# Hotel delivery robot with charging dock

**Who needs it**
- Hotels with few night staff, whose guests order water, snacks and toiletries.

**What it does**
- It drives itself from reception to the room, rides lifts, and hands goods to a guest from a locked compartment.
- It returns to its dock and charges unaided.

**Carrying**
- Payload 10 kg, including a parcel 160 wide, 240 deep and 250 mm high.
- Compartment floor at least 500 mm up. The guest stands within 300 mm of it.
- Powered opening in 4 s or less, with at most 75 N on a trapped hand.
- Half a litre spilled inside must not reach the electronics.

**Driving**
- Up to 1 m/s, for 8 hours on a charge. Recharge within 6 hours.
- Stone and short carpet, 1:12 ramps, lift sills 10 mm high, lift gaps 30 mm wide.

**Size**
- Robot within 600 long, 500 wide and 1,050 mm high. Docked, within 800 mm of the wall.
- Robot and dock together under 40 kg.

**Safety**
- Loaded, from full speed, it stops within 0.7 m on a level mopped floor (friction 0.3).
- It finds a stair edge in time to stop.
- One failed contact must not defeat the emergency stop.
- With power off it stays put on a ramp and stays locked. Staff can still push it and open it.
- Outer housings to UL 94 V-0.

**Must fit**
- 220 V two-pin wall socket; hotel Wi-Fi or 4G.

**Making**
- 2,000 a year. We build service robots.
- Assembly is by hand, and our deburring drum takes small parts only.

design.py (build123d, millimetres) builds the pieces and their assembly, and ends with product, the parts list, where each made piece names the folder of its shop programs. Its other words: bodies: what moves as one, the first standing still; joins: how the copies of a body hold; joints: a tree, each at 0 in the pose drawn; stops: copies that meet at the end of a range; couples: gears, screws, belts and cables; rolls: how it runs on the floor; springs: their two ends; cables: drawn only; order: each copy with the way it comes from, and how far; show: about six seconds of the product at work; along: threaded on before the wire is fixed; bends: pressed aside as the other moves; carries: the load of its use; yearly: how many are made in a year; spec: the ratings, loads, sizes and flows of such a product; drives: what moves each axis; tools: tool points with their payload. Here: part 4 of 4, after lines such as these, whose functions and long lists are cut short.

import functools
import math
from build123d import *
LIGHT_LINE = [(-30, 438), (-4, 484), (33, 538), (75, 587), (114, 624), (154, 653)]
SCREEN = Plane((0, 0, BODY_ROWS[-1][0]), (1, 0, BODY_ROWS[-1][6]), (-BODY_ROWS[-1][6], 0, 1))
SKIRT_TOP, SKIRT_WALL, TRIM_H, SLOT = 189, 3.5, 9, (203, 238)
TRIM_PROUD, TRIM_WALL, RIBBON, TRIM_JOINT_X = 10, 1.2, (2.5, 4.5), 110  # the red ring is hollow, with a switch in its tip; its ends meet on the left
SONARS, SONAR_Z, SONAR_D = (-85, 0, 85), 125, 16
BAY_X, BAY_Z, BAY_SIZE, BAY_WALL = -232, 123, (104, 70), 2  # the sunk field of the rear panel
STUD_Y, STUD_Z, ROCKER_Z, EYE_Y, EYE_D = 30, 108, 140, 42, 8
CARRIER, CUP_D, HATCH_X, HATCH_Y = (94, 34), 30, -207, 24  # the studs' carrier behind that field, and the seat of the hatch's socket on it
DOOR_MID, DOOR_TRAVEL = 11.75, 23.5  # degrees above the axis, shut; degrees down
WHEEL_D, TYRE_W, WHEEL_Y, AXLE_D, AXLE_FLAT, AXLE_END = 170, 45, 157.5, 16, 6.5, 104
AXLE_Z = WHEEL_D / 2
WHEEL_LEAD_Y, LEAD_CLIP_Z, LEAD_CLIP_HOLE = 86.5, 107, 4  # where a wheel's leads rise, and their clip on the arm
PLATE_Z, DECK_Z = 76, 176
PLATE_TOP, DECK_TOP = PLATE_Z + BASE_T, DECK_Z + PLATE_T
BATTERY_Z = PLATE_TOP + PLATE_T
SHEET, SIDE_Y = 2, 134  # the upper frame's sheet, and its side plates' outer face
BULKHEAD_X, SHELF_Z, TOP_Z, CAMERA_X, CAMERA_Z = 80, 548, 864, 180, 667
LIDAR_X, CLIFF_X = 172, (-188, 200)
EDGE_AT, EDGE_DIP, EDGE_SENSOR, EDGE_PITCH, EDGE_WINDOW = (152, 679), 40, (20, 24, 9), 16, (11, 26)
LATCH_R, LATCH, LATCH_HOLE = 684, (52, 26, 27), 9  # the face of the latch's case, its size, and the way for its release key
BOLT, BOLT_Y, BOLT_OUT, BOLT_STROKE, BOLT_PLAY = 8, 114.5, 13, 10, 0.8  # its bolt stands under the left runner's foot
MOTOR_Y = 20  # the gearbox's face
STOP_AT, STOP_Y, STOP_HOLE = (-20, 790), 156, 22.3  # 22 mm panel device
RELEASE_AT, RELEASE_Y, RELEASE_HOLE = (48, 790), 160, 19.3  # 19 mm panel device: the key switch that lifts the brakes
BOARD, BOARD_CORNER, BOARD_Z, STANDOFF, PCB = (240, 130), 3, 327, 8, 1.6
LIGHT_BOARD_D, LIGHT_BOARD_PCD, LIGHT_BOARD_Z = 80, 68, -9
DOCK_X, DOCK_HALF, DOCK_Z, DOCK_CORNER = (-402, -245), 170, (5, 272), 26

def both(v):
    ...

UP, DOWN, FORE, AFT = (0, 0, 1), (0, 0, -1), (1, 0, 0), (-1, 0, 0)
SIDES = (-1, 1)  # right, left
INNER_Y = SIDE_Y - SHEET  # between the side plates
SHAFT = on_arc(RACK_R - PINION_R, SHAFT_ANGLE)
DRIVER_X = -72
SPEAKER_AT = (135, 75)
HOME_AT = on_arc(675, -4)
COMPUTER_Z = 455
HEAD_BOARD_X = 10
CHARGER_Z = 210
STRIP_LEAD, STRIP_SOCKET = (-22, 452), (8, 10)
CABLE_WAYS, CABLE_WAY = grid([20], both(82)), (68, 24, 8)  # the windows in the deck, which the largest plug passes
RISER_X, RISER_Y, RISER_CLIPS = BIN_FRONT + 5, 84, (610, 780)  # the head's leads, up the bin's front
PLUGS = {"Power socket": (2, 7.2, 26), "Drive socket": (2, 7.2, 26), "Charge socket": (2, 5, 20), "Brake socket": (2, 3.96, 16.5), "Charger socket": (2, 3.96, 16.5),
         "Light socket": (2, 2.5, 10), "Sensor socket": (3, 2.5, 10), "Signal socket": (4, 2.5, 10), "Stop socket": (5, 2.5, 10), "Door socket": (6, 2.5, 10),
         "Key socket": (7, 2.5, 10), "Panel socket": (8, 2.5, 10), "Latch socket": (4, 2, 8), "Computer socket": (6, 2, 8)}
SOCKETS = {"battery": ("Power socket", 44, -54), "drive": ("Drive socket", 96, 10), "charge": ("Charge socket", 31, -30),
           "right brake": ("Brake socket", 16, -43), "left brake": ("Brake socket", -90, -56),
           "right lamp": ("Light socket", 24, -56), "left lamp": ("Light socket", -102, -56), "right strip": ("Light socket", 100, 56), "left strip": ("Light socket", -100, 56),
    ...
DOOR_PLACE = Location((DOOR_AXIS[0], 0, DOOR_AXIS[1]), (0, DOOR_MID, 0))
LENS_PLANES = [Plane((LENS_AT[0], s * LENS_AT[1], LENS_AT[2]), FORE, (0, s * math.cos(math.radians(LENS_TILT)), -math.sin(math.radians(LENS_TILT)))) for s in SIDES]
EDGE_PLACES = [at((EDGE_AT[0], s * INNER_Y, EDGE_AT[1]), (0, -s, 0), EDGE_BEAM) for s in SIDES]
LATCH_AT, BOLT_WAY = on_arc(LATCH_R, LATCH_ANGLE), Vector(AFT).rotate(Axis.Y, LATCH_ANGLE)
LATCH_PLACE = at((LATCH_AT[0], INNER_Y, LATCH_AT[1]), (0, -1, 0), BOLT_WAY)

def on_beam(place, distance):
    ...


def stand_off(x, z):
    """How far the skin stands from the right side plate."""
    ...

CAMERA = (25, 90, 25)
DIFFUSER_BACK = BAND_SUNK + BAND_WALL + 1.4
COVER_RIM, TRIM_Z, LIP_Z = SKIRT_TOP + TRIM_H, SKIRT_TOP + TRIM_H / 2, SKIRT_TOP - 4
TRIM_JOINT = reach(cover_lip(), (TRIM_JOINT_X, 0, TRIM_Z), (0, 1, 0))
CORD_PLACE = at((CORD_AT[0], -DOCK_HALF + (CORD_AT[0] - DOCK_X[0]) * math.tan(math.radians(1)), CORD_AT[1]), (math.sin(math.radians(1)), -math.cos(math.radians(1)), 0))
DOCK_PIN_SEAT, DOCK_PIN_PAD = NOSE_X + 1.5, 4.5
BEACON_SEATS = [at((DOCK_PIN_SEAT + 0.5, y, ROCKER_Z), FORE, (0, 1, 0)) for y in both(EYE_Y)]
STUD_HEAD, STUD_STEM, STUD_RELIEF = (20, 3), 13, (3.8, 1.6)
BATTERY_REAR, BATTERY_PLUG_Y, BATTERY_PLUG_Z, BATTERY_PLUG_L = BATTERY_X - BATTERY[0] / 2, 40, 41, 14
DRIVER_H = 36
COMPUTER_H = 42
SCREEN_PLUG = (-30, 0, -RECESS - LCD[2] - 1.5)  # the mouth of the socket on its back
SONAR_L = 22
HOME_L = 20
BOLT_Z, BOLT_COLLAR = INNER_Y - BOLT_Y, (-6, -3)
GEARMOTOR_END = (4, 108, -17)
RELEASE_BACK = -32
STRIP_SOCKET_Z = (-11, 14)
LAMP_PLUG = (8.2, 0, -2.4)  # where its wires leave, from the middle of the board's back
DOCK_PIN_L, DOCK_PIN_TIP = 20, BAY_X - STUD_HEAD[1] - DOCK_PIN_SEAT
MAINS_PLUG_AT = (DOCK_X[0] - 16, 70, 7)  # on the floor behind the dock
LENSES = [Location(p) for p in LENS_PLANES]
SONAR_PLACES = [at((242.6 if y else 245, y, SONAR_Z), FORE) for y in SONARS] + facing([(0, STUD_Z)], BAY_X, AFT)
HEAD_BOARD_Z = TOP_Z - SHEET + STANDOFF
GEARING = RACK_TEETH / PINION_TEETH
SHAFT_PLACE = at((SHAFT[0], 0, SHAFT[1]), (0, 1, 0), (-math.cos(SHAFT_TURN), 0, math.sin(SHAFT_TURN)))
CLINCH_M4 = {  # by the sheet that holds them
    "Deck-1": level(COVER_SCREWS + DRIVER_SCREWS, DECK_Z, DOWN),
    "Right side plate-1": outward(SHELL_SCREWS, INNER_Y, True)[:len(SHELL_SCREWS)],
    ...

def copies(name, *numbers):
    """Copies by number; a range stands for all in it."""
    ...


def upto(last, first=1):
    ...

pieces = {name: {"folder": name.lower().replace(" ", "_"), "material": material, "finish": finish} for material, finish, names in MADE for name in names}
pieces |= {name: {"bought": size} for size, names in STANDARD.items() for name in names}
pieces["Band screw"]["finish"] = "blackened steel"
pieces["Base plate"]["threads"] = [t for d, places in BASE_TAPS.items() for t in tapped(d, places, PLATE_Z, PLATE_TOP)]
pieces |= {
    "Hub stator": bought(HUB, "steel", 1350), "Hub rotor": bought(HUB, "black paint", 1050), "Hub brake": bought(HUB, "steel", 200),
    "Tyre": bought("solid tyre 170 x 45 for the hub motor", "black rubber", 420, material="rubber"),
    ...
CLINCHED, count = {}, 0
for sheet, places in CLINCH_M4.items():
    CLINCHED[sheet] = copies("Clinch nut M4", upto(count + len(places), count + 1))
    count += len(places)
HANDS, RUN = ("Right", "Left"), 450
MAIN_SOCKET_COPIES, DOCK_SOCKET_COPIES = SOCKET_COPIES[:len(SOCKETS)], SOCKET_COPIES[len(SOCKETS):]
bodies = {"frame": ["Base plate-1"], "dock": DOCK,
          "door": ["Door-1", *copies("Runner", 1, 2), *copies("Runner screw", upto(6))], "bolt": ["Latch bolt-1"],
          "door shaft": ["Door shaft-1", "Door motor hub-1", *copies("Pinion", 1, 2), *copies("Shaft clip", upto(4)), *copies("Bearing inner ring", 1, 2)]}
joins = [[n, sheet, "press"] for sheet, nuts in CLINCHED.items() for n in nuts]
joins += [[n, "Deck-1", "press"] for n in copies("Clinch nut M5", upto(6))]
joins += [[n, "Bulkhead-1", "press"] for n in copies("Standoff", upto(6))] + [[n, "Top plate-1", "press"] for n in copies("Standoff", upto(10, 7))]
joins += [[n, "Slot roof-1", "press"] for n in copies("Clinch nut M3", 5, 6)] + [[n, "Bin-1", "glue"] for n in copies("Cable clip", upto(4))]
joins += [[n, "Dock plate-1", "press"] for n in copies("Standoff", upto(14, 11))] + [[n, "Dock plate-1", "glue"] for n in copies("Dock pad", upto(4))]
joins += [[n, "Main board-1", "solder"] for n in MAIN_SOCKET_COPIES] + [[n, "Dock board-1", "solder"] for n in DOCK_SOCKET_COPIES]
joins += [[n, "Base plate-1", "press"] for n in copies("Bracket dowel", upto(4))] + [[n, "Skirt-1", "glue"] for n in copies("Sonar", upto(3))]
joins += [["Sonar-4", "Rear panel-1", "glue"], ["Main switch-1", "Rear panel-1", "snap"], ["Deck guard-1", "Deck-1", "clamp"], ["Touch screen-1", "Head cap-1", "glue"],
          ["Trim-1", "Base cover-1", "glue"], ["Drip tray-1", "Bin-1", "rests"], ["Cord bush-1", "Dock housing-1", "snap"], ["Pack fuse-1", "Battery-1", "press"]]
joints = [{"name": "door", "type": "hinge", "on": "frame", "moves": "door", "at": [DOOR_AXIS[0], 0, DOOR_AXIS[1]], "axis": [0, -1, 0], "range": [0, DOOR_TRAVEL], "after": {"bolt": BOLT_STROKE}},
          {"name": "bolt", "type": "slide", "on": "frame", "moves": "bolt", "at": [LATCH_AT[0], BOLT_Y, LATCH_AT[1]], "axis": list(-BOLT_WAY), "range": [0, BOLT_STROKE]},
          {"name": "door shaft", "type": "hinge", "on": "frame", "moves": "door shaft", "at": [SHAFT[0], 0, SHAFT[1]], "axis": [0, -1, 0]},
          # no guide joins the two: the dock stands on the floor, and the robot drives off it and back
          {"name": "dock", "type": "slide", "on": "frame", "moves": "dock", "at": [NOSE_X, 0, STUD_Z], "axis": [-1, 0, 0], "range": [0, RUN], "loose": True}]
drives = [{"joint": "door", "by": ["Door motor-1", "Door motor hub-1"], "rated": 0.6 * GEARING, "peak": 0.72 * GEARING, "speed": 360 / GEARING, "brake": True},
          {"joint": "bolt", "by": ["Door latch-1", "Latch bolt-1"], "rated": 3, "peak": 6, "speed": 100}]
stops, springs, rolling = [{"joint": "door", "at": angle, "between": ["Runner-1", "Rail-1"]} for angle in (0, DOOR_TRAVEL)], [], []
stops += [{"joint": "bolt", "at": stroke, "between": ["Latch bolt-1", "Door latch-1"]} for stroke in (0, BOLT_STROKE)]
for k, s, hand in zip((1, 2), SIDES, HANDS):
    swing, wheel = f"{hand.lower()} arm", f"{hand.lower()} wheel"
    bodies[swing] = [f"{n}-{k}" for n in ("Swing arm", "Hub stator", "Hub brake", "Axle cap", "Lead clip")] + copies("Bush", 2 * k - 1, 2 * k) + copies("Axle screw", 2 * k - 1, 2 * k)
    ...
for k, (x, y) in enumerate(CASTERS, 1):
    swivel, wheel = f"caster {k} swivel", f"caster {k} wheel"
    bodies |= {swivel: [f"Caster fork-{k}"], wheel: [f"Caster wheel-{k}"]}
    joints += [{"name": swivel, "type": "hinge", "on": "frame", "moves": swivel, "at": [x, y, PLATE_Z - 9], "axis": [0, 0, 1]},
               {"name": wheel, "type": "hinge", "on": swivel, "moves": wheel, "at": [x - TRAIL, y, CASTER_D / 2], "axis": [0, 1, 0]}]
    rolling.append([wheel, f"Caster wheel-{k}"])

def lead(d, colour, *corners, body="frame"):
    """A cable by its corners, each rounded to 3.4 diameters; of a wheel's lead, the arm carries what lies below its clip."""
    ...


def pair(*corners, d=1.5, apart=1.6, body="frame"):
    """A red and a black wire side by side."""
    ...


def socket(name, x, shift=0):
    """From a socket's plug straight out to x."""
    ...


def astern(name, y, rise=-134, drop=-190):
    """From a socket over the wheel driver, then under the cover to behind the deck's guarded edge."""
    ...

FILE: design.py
def to_battery(name, plug):
    way = astern(name, plug[1])
    return *way, (way[-1][0], *plug[1:]), plug


def service_loop(name, rise, x, first, low, last, z):
    """To the hatch's plug, in folds behind the battery from one y to another: with the hatch 250 off, the plug is still in."""
    folds, middle = [(first, 102), (0, 102), (0, 162), (22, 162), (22, low)], sum(HATCH_ROWS) / 2
    return *astern(name, first, rise, x), *((x, *fold) for fold in folds), (middle, last, low), (middle, last, z), (middle, HATCH_Y + 20, z)


def to_hatch(start, row, pole, *corners):
    """From a part on the rear panel straight out to a row of the hatch's socket, and by corners (y, z) to a pole in its back."""
    x, z = HATCH_ROWS[row], ROCKER_Z + pole * HATCH_PITCH
    corners = [start[1:], *corners]
    if corners[-1][1] != z:
        corners.append((corners[-1][0], z))
    return start, *((x, *corner) for corner in corners), (x, HATCH_Y - 16, z)


def below(name, x, z):
    """From a socket down through the deck's window on its own side, to a height."""
    plug, back = socket(name, x)
    y = math.copysign(WAY_Y, back[1])
    return plug, back, *[(x, y, UNDER_COVER + 6)] * (y < 0), (x, y, z)


UNDER_COVER, UNDER_SHELF, OVER_TOP, WAY_Y = 189, 532, 879, CABLE_WAYS[1][1]
DRIVER_TOP, COMPUTER_FACE, COMPUTER_TOP = DECK_TOP + DRIVER_H, BULKHEAD_X - COMPUTER_H, COMPUTER_Z + 50
HATCH_PITCH = 4.2
HATCH_ROWS = [HATCH_X + 5 + x for x in both(HATCH_PITCH / 2)]
WHEEL_LEAD = [(AXLE_END, AXLE_Z), (WHEEL_LEAD_Y, AXLE_Z), (WHEEL_LEAD_Y, LEAD_CLIP_Z + 5)]
LATCH_BACK = [(LATCH_PLACE * Pos(-LATCH[0], v, BOLT_Z)).position for v in both(5)]  # the coil's leads, and the switch's
SONAR_BACK = [p.position.X - SONAR_L for p in SONAR_PLACES]
STRIP_Y = SIDE_Y + stand_off(*STRIP_LEAD) - DIFFUSER_BACK - 2.1
LAMP_BACK = [tuple((p * Pos(Z=LIGHT_BOARD_Z - PCB) * Pos(LAMP_PLUG)).position) for p in LENSES]
BATTERY_PLUGS = [(BATTERY_REAR - BATTERY_PLUG_L, y, BATTERY_Z + BATTERY_PLUG_Z) for y in both(BATTERY_PLUG_Y)]
CORD_IN, CORD_OUT = (tuple((CORD_PLACE * Pos(Z=z)).position) for z in (-55, 42))

# Rails: battery 25.6 V, 30 A -> fuse 40 A on the pack -> XT60 -> fuse 40 A -> two 40 A stop relays in series, the second bridged by the precharge -> XT60 -> wheel driver
#        (2 x 6 A rated, 2 x 14.4 A peak) and, behind a 2 A fuse, door bridge (0.5 A). A diode returns the wheels' energy to the drives' own fuse. The controller reads the switched rail.
#        Each contact of the stop button feeds one relay's coil through a closed contact of the key switch, and the first the brakes too (2 x 0.35 A),
#        by way of a third relay on the main board. Its coil hangs on the second contact, ahead of the key switch, and draws only while the brakes are called to lift.
#        The key, while it is held, opens both coils and lifts the brakes, from behind the stop button; it needs neither main switch nor controller.
#        Battery -> fuse 7.5 A -> step-downs of 3 A each: 12 V for the computer (1.7 A); 12 V for head board, scanner, lights and latch (2.2 A); 5 V for sensors and door encoder. 3.3 V: controller, CAN.
#        At a tenth of the charge the controller latches these rails off, which keeps 2.2 Ah for the key; the dock or the main switch starts them again.
#        Behind a tripped pack, 24 V on the studs feeds the key.
#        Dock: mains -> charger 29.2 V, 5 A -> dock board, whose relay closes only on the robot's 10 k -> pins -> studs -> charge relay -> diode -> fuse 7.5 A -> battery.
#        The controller opens the charge relay when the gauge reads full, and before it leaves. In the dock it keeps the computer's 12 V off until an order comes.
# Hub motors, with Hall sensors and encoders: wheel driver, by their own leads through the axles. Brakes: "right brake", "left brake". Wheel driver: "drive" and "can". Battery's gauge: "gauge".
# Door motor and encoder: "door". Door sensor: "home". Latch and its switch: "latch". Stop button: "stop". Key switch: "key". Bumper: "bumper". Front sonars, in a chain: "sonars".
# Cliff sensors: "front cliff", "rear cliff". Edge sensors: "right edge", "left edge". Through the hatch's socket: studs, "charge"; main switch, rear sonar and dock receivers, "rear panel".
# Scanner: "scanner", and Ethernet to the computer. Camera and speaker: the computer. Screen: the head board.
cables = [
    *[cable for s, hand in zip(SIDES, ("right", "left")) for cable in (
        lead(5, "black", *[(-1, s * y, z) for y, z in WHEEL_LEAD], (-1, s * WAY_Y, 258), (DRIVER_X + 30, s * 46, 258), (DRIVER_X + 30, s * 46, DRIVER_TOP), body=f"{hand} arm"),
        lead(2, "grey", *[(2.5, s * y, z) for y, z in WHEEL_LEAD], (4, s * WAY_Y, UNDER_COVER + 10), *socket(f"{hand} brake", 4)[::-1], body=f"{hand} arm"))],
    *pair(*to_battery("battery", BATTERY_PLUGS[0]), d=4, apart=PLUGS["Power socket"][1]),
    lead(3, "grey", *to_battery("gauge", BATTERY_PLUGS[1])),
    *pair(*socket("drive", -10), (DRIVER_X + 12, -20, 300), (DRIVER_X + 12, -20, DRIVER_TOP), d=4, apart=PLUGS["Drive socket"][1]),
    lead(3, "grey", *socket("can", DRIVER_X + 12), (DRIVER_X + 12, 20, DRIVER_TOP)),
    *pair(*service_loop("charge", -146, -187, -21, 96, 56, ROCKER_Z - 5), d=2.6, apart=2.8),
    lead(3, "grey", *service_loop("rear panel", -140, -193, -27, 90, 63, ROCKER_Z + 5)),
    lead(2.6, "red", *to_hatch((BAY_X + STUD_STEM, -STUD_Y, STUD_Z), 0, 1.5)),
    lead(2.6, "black", *to_hatch((BAY_X + STUD_STEM, STUD_Y, STUD_Z), 0, -1.5, (-8, STUD_Z + 6))),
    *pair(*to_hatch((BAY_X + 17, 0, ROCKER_Z), 0, 0)),
    lead(2, "grey", *to_hatch((BAY_X + SONAR_L, 0, STUD_Z), 1, -1.5)),
    lead(2, "grey", *to_hatch((BAY_X + 12, -EYE_Y, ROCKER_Z), 1, 0)),
    lead(2, "grey", *[(x, EYE_Y, ROCKER_Z) for x in (BAY_X + 12, HATCH_X - 5)], (HATCH_X - 5, EYE_Y, 163), *to_hatch((HATCH_X, -2, 163), 1, 1.5)[1:]),
    lead(3, "grey", *socket("rear cliff", -134), (-134, 84, UNDER_COVER), (-199, 108, UNDER_COVER), (-199, 108, PLATE_Z - 7), (-207, 0, PLATE_Z - 7), (CLIFF_X[0] - 6.5, 0, PLATE_Z - 7)),
    lead(3, "grey", *below("front cliff", 44, 160), (125, WAY_Y, 160), (CLIFF_X[1], 0, 100), (CLIFF_X[1], 0, PLATE_Z)),
    lead(3, "grey", *below("sonars", 34, 154), (135, WAY_Y, 154), (190, SONARS[2], SONAR_Z + 3), (SONAR_BACK[2], SONARS[2], SONAR_Z + 3)),
    *[lead(3, "grey", (SONAR_BACK[a], SONARS[a], z), (202, SONARS[a], z), (202, SONARS[b], z), (SONAR_BACK[b], SONARS[b], z)) for a, b, z in ((2, 1, SONAR_Z - 3), (1, 0, SONAR_Z + 3))],
    *[lead(3, "grey", *socket(f"{hand} edge", 28), (28, y, 400), *[(x, s * 123, z) for x, z in ((28, UNDER_SHELF), (RISER_X, UNDER_SHELF), (RISER_X, 575), (124, 600))],
           on_beam(place, -36), on_beam(place, -EDGE_SENSOR[0] / 2)) for s, hand, place, y in zip(SIDES, ("right", "left"), EDGE_PLACES, (-10, 66))],
    *[wire for s, hand, end in zip(SIDES, ("right", "left"), LAMP_BACK)
      for wire in pair(*below(f"{hand} lamp", 14, 142), (104, s * WAY_Y, 142), (104, end[1], 142), (end[0] + 10, *end[1:]), end)],
    *pair(*socket("bumper", 46), *[(x, -SOCKETS["bumper"][1], TRIM_Z) for x in (46, TRIM_JOINT_X)], TRIM_JOINT),
    lead(3, "black", *socket("scanner", 46), (46, 20, UNDER_COVER), (110, 20, UNDER_COVER), (130, 8, UNDER_COVER), (LIDAR_X - 25, 8, UNDER_COVER)),
    lead(4, "blue", (LIDAR_X - 25, -6, UNDER_COVER), (16, -6, UNDER_COVER), (16, -6, COMPUTER_Z - 28), (COMPUTER_FACE, -6, COMPUTER_Z - 28)),
    lead(4, "black", *socket("computer", 18), (18, 38, COMPUTER_Z - 28), (COMPUTER_FACE, 38, COMPUTER_Z - 28)),
    lead(4, "black", (CAMERA_X + 12, 0, CAMERA_Z - CAMERA[2] / 2), (CAMERA_X + 12, 0, UNDER_SHELF), (62, 0, UNDER_SHELF), (62, 0, COMPUTER_TOP)),
    lead(3, "black", (*SPEAKER_AT, SLOT[1] + SHEET + 22), (*SPEAKER_AT, UNDER_SHELF - 6), (62, 50, UNDER_SHELF - 6), (62, 50, COMPUTER_TOP)),
    lead(4, "black", *socket("head", 20), (20, 20, UNDER_SHELF + 2), (100, 20, UNDER_SHELF + 2), (RISER_X, RISER_Y, UNDER_SHELF + 2), (RISER_X, RISER_Y, OVER_TOP), (85, 22, OVER_TOP), (HEAD_BOARD_X + 36, 22, OVER_TOP)),
    lead(4, "blue", (62, -25, COMPUTER_TOP), (62, -25, UNDER_SHELF), (RISER_X, -RISER_Y, UNDER_SHELF), (RISER_X, -RISER_Y, OVER_TOP), (85, -22, OVER_TOP), (HEAD_BOARD_X + 36, -22, OVER_TOP)),
    # slack loops: the screen is plugged in 200 above the cap, a band 150 off its side plate, the left shell 200 off the frame
    *[lead(1, "white", (HEAD_BOARD_X - 36, y, HEAD_BOARD_Z + 3), (-100, y, HEAD_BOARD_Z + 3), (-100, y, HEAD_BOARD_Z + 13), SCREEN.from_local_coords((30, y, SCREEN_PLUG[2] - 10)),
           SCREEN.from_local_coords((30, y, SCREEN_PLUG[2])), SCREEN.from_local_coords((SCREEN_PLUG[0], y, SCREEN_PLUG[2]))) for y in both(9)],
    *[wire for s, name in zip(SIDES, ("right strip", "left strip")) for wire in (
        *pair(*socket(name, STRIP_LEAD[0]), (STRIP_LEAD[0], -SOCKETS[name][1], STRIP_LEAD[1]), (STRIP_LEAD[0], s * (SIDE_Y + STRIP_SOCKET_Z[0]), STRIP_LEAD[1])),
        *pair(*[(x, s * y, z) for (x, z), y in ((STRIP_LEAD, SIDE_Y + STRIP_SOCKET_Z[1]), (STRIP_LEAD, 168), (LIGHT_LINE[2], 168), (LIGHT_LINE[2], 181), (STRIP_LEAD, 181), (STRIP_LEAD, STRIP_Y))]))],
    lead(4, "yellow", *socket("stop", 20), *[(x, 117, z) for x, z in ((20, UNDER_SHELF), (RISER_X, UNDER_SHELF), (RISER_X, 700), (90, 700), (90, 600))], (35, 120, 600),
         (35, 122, STOP_AT[1]), (STOP_AT[0] + 10, 122, STOP_AT[1])),
    lead(4, "grey", *socket("key", 20), *[(x, 111.5, z) for x, z in ((20, UNDER_SHELF), (RISER_X, UNDER_SHELF), (RISER_X, 720), (100, 720), (100, 620), (RELEASE_AT[0], 620), RELEASE_AT)],
         (RELEASE_AT[0], RELEASE_Y + RELEASE_BACK, RELEASE_AT[1])),
    *pair(*socket("latch", -45, -2), (-45, -SOCKETS["latch"][1] - 2, 428), LATCH_BACK[0] - BOLT_WAY * 40, LATCH_BACK[0]),
    lead(2, "grey", *socket("latch", -45, 2), (-45, -SOCKETS["latch"][1] + 2, 416), LATCH_BACK[1] - BOLT_WAY * 40, LATCH_BACK[1]),
    lead(4, "black", *socket("door", -60), (SHAFT[0] + GEARMOTOR_END[0], MOTOR_Y + GEARMOTOR_END[2], BOARD_Z + 56),
         (SHAFT[0] + GEARMOTOR_END[0], MOTOR_Y + GEARMOTOR_END[2], SHAFT[1] - GEARMOTOR_END[1])),
    lead(3, "grey", *socket("home", HOME_AT[0]), (HOME_AT[0], -56, HOME_AT[1]), (HOME_AT[0], HOME_L - INNER_Y, HOME_AT[1])),
    # the dock: its mains cord, the charger's leads to the board, and the board's to pins and beacons
    lead(6, "#55524e", MAINS_PLUG_AT, (MAINS_PLUG_AT[0], -205, MAINS_PLUG_AT[2]), (-352, -208, 3), (-352, -210, 62), CORD_OUT, CORD_IN, (-378, -70, 105), (-378, -70, CHARGER_Z - 37), body="dock"),
    *pair(*socket("charger", -340), (-340, 37, CHARGER_Z - 20), (DOCK_X[0] + 46, 37, CHARGER_Z - 20), d=2.5, apart=PLUGS["Charger socket"][1], body="dock"),
    *[lead(3, colour, *socket("pins", -345, s * 2.5), (-305, s * STUD_Y, STUD_Z), (DOCK_PIN_SEAT - DOCK_PIN_L, s * STUD_Y, STUD_Z), body="dock") for s, colour in zip(SIDES, ("red", "black"))],
    *[lead(3, "grey", *socket(f"{hand} beacon", -345), (p * Pos(Z=-50)).position, (p * Pos(Z=-12)).position, body="dock") for hand, p in zip(("right", "left"), BEACON_SEATS)]]


def put(names, way=UP, travel=30):
    return {"put": [names] if isinstance(names, str) else names, "from": list(way), "travel": travel}


def group(name, first, *steps):
    return {"group": name, "steps": [{"put": [first] if isinstance(first, str) else first}, *steps]}


def each(names, places, travel=12):
    """Steps for fasteners that come in along their own axes, one step for each direction."""
    steps = {}
    for name, place in zip(names, places):
        steps.setdefault(tuple(round(v, 4) + 0.0 for v in place.z_axis.direction), []).append(name)
    return [put(names, way, travel) for way, names in steps.items()]


def clinched(sheet):
    return each(CLINCHED[sheet], CLINCH_M4[sheet], 5)


OUT = [(0, s, 0) for s in SIDES]
FLAT_WAY, DOOR_IN = tuple(SHAFT_PLACE.x_axis.direction), tuple(DOOR_PLACE.x_axis.direction)
order = [{"put": ["Base plate-1"]}, put("Plate guard-1", OUT[0], 10), put("Plate guard-2", OUT[1], 10)]
order += [put([f"Caster {part}-{k}" for part in ("plate", "fork", "wheel")], DOWN) for k in upto(4)]
order += [put(copies("Caster screw", upto(16)), DOWN, 75), put(copies("Cliff sensor", 1, 2), DOWN), put(copies("Cliff screw", upto(4)), DOWN, 10),
          put(copies("Bracket dowel", upto(4))), put(copies("Pivot bracket", 1, 2)), put(copies("Bracket screw", upto(4))), put(copies("Tray keeper", 1, 2)), put(copies("Buffer", 1, 2))]
for k, s in zip((1, 2), SIDES):
    order += [group(f"wheel {k}", [f"Hub stator-{k}", f"Hub rotor-{k}", f"Hub brake-{k}"], put(f"Tyre-{k}", (0, s, 0), 50)),
              group(f"arm {k}", f"Swing arm-{k}", put(f"Bush-{2 * k - 1}", OUT[0], 15), put(f"Bush-{2 * k}", OUT[1], 15), put(f"Lead clip-{k}", (0, -s, 0), 15),
                    put(f"@wheel {k}", DOWN, 120), put(f"Axle cap-{k}", DOWN), put(copies("Axle screw", 2 * k - 1, 2 * k), DOWN)),
              put(f"@arm {k}", UP, 110), put(f"Pivot pin-{k}", (0, -s, 0), 40), put(f"Pivot clip-{k}", UP, 15),
              group(f"spring post {k}", f"Spring post-{k}", put(f"Buffer-{k + 2}", DOWN, 50)), put(f"@spring post {k}", UP, 40)]
order += [put(copies("Post", upto(4))), put(copies("Post screw", upto(6)), DOWN, 15), put(copies("Spring", 1, 2), UP, 90),
          group("deck", "Deck-1", *clinched("Deck-1"), put(copies("Clinch nut M5", upto(6)), DOWN, 5), put(copies("Edge trim", 1, 2)), put("Laser scanner-1"), put(copies("Scanner screw", 1, 2), DOWN, 12),
                put("Wheel driver-1"), put(copies("Driver screw", upto(4))), put("Deck guard-1", AFT, 10)),
          put("@deck"), put(copies("Post screw", upto(12, 7)))]
for k, plane in enumerate(LENS_PLANES, 1):
    order += [group(f"lamp board {k}", f"Lamp board-{k}", put(f"Lamp socket-{k}", -plane.z_dir, 10)),
              group(f"lamp {k}", f"Wheel lens-{k}", put(f"@lamp board {k}", -plane.z_dir, 10), put(copies("Lamp screw", upto(3 * k, 3 * k - 2)), -plane.z_dir, 12))]
order += [group("skirt", "Skirt-1", *[put(f"@lamp {k}", p.z_dir, 20) for k, p in enumerate(LENS_PLANES, 1)], put(copies("Sonar", upto(3)), FORE)),
          put("@skirt", DOWN, 200), put(copies("Skirt screw", upto(4)), DOWN, 65),
          group("battery", "Battery tray-1", put("Battery-1"), put("Pack fuse-1", AFT, 15), put(copies("Battery screw", upto(4)), DOWN, 15)), put("@battery", AFT, 390), put(copies("Tray screw", 1, 2), AFT, 15),
          group("carrier", "Stud carrier-1", put(copies("Charging stud", 1, 2), AFT), *[put(copies(name, 1, 2), FORE, 15) for name in ("Stud nut", "Ring terminal", "Terminal nut")],
                put("Hatch socket-1", FORE), put(copies("Hatch screw", 1, 2), FORE, 15)),
          group("rear panel", "Rear panel-1", put("@carrier", FORE), put(copies("Carrier screw", upto(4)), AFT, 15), put(["Main switch-1", "Sonar-4", *copies("Dock receiver", 1, 2)], AFT)),
          put("@rear panel", AFT, 160), put(copies("Skirt screw", upto(8, 5)), AFT, 45),
          group("cover", "Base cover-1", put(["Trim-1", "Bumper switch-1"], DOWN)), put("@cover", UP, 80), put(copies("Cover screw", upto(4))),
          group("roof", "Slot roof-1", put(copies("Clinch nut M3", 5, 6), DOWN, 5), put("Speaker-1"), put(copies("Speaker screw", 1, 2))), put("@roof"), put(copies("Roof screw", upto(4)))]
for k, s, hand in zip((1, 2), SIDES, HANDS):
    sensor = [put("Door sensor-1", (0, 1, 0)), put(copies("Sensor screw", 1, 2), (0, -1, 0), 10)] if k == 1 else []
    order += [group(f"side {k}", f"{hand} side plate-1", *clinched(f"{hand} side plate-1"), put(copies("Clinch nut M3", 2 * k - 1, 2 * k), (0, -s, 0), 5),
                    put(f"Strip socket-{k}", (0, s, 0), 15), put(f"Edge sensor-{k}", (0, -s, 0)), put(copies("Edge sensor screw", 2 * k - 1, 2 * k), (0, s, 0), 12), *sensor),
              group(f"rail {k}", f"Rail-{k}", put(f"Door seal-{k}", (0, -s, 0), 15)), group(f"track {k}", f"Runner-{k}", put(f"@rail {k}", (0, s, 0))),
              group(f"band {k}", f"{hand} band-1", put(f"{hand} diffuser-1", (0, -s, 0), 15), put(f"{hand} LED strip-1", (0, -s, 0), 15))]
order += [
    group("main board", "Main board-1", put(MAIN_SOCKET_COPIES, AFT)),
    group("bulkhead", "Bulkhead-1", *clinched("Bulkhead-1"), put(copies("Standoff", upto(6)), FORE, 12), put("@main board", AFT), put(copies("Board screw", upto(6)), AFT),
          put("Computer-1", AFT), put(copies("Computer screw", upto(4)), AFT)),
    group("shelf", "Shelf-1", *clinched("Shelf-1"), put("Depth camera-1", FORE), put(copies("Camera screw", 1, 2), AFT),
          put(["Door motor-1", "Door motor hub-1"], OUT[0]), put(copies("Motor screw", upto(4)), OUT[1]), put("Door shaft-1", OUT[0], 170),
          put(copies("Shaft clip", 1, 2), -Vector(FLAT_WAY), 15), put("Pinion-1", OUT[0], 40), put("Pinion-2", OUT[1], 40), put(copies("Shaft clip", 3, 4), -Vector(FLAT_WAY), 15),
          *[put([f"Bearing outer ring-{k}", f"Bearing inner ring-{k}"], way, 10) for k, way in enumerate(OUT, 1)]),
    group("top", "Top plate-1", *clinched("Top plate-1"), put(copies("Standoff", upto(10, 7)), DOWN, 12), put("Head board-1"), put(copies("Board screw", upto(10, 7)))),
    group("frame", "@side 1", put("@bulkhead", OUT[1]), put(copies("Frame screw", 1, 2, 3), OUT[0]), put("@shelf", OUT[1]), put(copies("Frame screw", 7, 8), OUT[0]),
          put("@side 2", OUT[1]), put(copies("Frame screw", 4, 5, 6, 9, 10), OUT[1]),
          put("Bearing housing-1", OUT[0]), put(copies("Housing screw", 1, 2), OUT[0]), put("Bearing housing-2", OUT[1]), put(copies("Housing screw", 3, 4), OUT[1])),
    put("@frame", UP, 90), put(copies("Foot screw", upto(6)), UP, 400), put(["Door latch-1", "Latch bolt-1"], OUT[0]), put(copies("Latch screw", upto(4)), OUT[1], 12),
    put("@top", FORE, 230), put(copies("Frame screw", 11, 12), OUT[0]), put(copies("Frame screw", 13, 14), OUT[1]),
    group("bin", "Bin-1", put(copies("Cable clip", upto(4)), FORE)), put("@bin", AFT, 340), put(copies("Bin screw", upto(4)), AFT, 40), put("Drip tray-1", AFT, 380),
    group("door", "Door-1", put("@track 1", DOOR_IN, 60), put("@track 2", DOOR_IN, 60), put(copies("Runner screw", upto(6)), DOOR_IN)),
    {"put": ["@door"], "path": [[-45, 0, 0], [0, 0, 70], [-160, 0, 0]]}, put(copies("Rail screw", upto(6)), OUT[0]), put(copies("Rail screw", upto(12, 7)), OUT[1]),
    group("shell 1", "Right shell-1", put("Right door frame-1", (1, 0.6, 0), 60)),
    group("shell 2", "Left shell-1", put("Left door frame-1", (1, -0.6, 0), 60), put("Stop button-1", OUT[1], 60), put("Stop nut-1", OUT[0], 40),
          put("Brake switch-1", OUT[1], 50), put("Brake switch nut-1", OUT[0], 35))]
for k, s, hand in zip((1, 2), SIDES, HANDS):
    order += [put(f"@shell {k}", (0, s, 0), 220), put(f"{hand} panel-1", (0, s, 0), 220), put(copies("Shell screw", upto(10 * k, 10 * k - 9)), (0, s, 0), 80),
              put(f"@band {k}", (0, s, 0), 220), put(copies("Band screw", 2 * k - 1, 2 * k), (0, s, 0), 80)]
order += [put(copies("Band screw", 5, 6), FORE, 35), put("Head cap-1", UP, 80), put(copies("Cap screw", upto(4)), UP, 75), put("Touch screen-1", SCREEN.z_dir),
          group("nose", "Dock nose-1", put(copies("Dock pin", 1, 2) + copies("Dock beacon", 1, 2), FORE, 40), put(copies("Dock pin nut", 1, 2), AFT)),
          group("dock board", "Dock board-1", put(DOCK_SOCKET_COPIES, FORE)),
          group("dock back", "Dock plate-1", put(copies("Standoff", upto(14, 11)), AFT, 12), put(copies("Dock pad", upto(4)), DOWN, 5), put("@dock board", FORE),
                put(copies("Board screw", upto(14, 11)), FORE), put("Charger-1", FORE), put(copies("Charger screw", upto(4)), AFT)),
          group("dock", "Dock housing-1", put("Cord bush-1", CORD_PLACE.z_axis.direction), put(copies("Post", upto(8, 5)), AFT, 110), put(copies("Dock screw", upto(4)), FORE, 50),
                put("@nose", FORE, 40), put(copies("Nose screw", upto(4)), AFT), put("@dock back", AFT, 160), put(copies("Dock screw", upto(8, 5)), AFT)),
          put("@dock", AFT, 80), put("Mains plug-1")]

product = {
    "name": "Hotel delivery robot with charging dock",
    "yearly": 2000,
    "pieces": pieces, "bodies": bodies, "joins": joins, "joints": joints, "stops": stops, "springs": springs, "drives": drives,
    "couples": [{"follows": "door shaft", "drive": "door", "ratio": GEARING, "between": ["Pinion-1", "Runner-1"]}],
    "bends": [[seal, "Door-1"] for seal in copies("Door seal", 1, 2)],
    "rolls": {"along": [1, 0, 0], "wheels": rolling},
    "tools": [{"on": "Bin-1", "at": [0, 0, SHELF_Z + 100], "payload_kg": 10}],
    "carries": [{"on": ["Bin-1"], "newtons": 100}],
    "cables": cables, "order": order,
    "show": [{"light": True, "seconds": 0.3}, {"move": {"roll": RUN, "dock": RUN}, "seconds": 1.4}, {"move": {"bolt": BOLT_STROKE}, "seconds": 0.2}, {"move": {"door": DOOR_TRAVEL}, "seconds": 1.5},
             {"move": {"door": 0}, "seconds": 1.3}, {"move": {"bolt": 0}, "seconds": 0.2}, {"move": {"roll": 0, "dock": 0}, "seconds": 1.4}],
    "spec": {"grams": 33500, "size": [690, 440, 940], "volts": 25.6, "watts": 60, "run_hours": 8}}
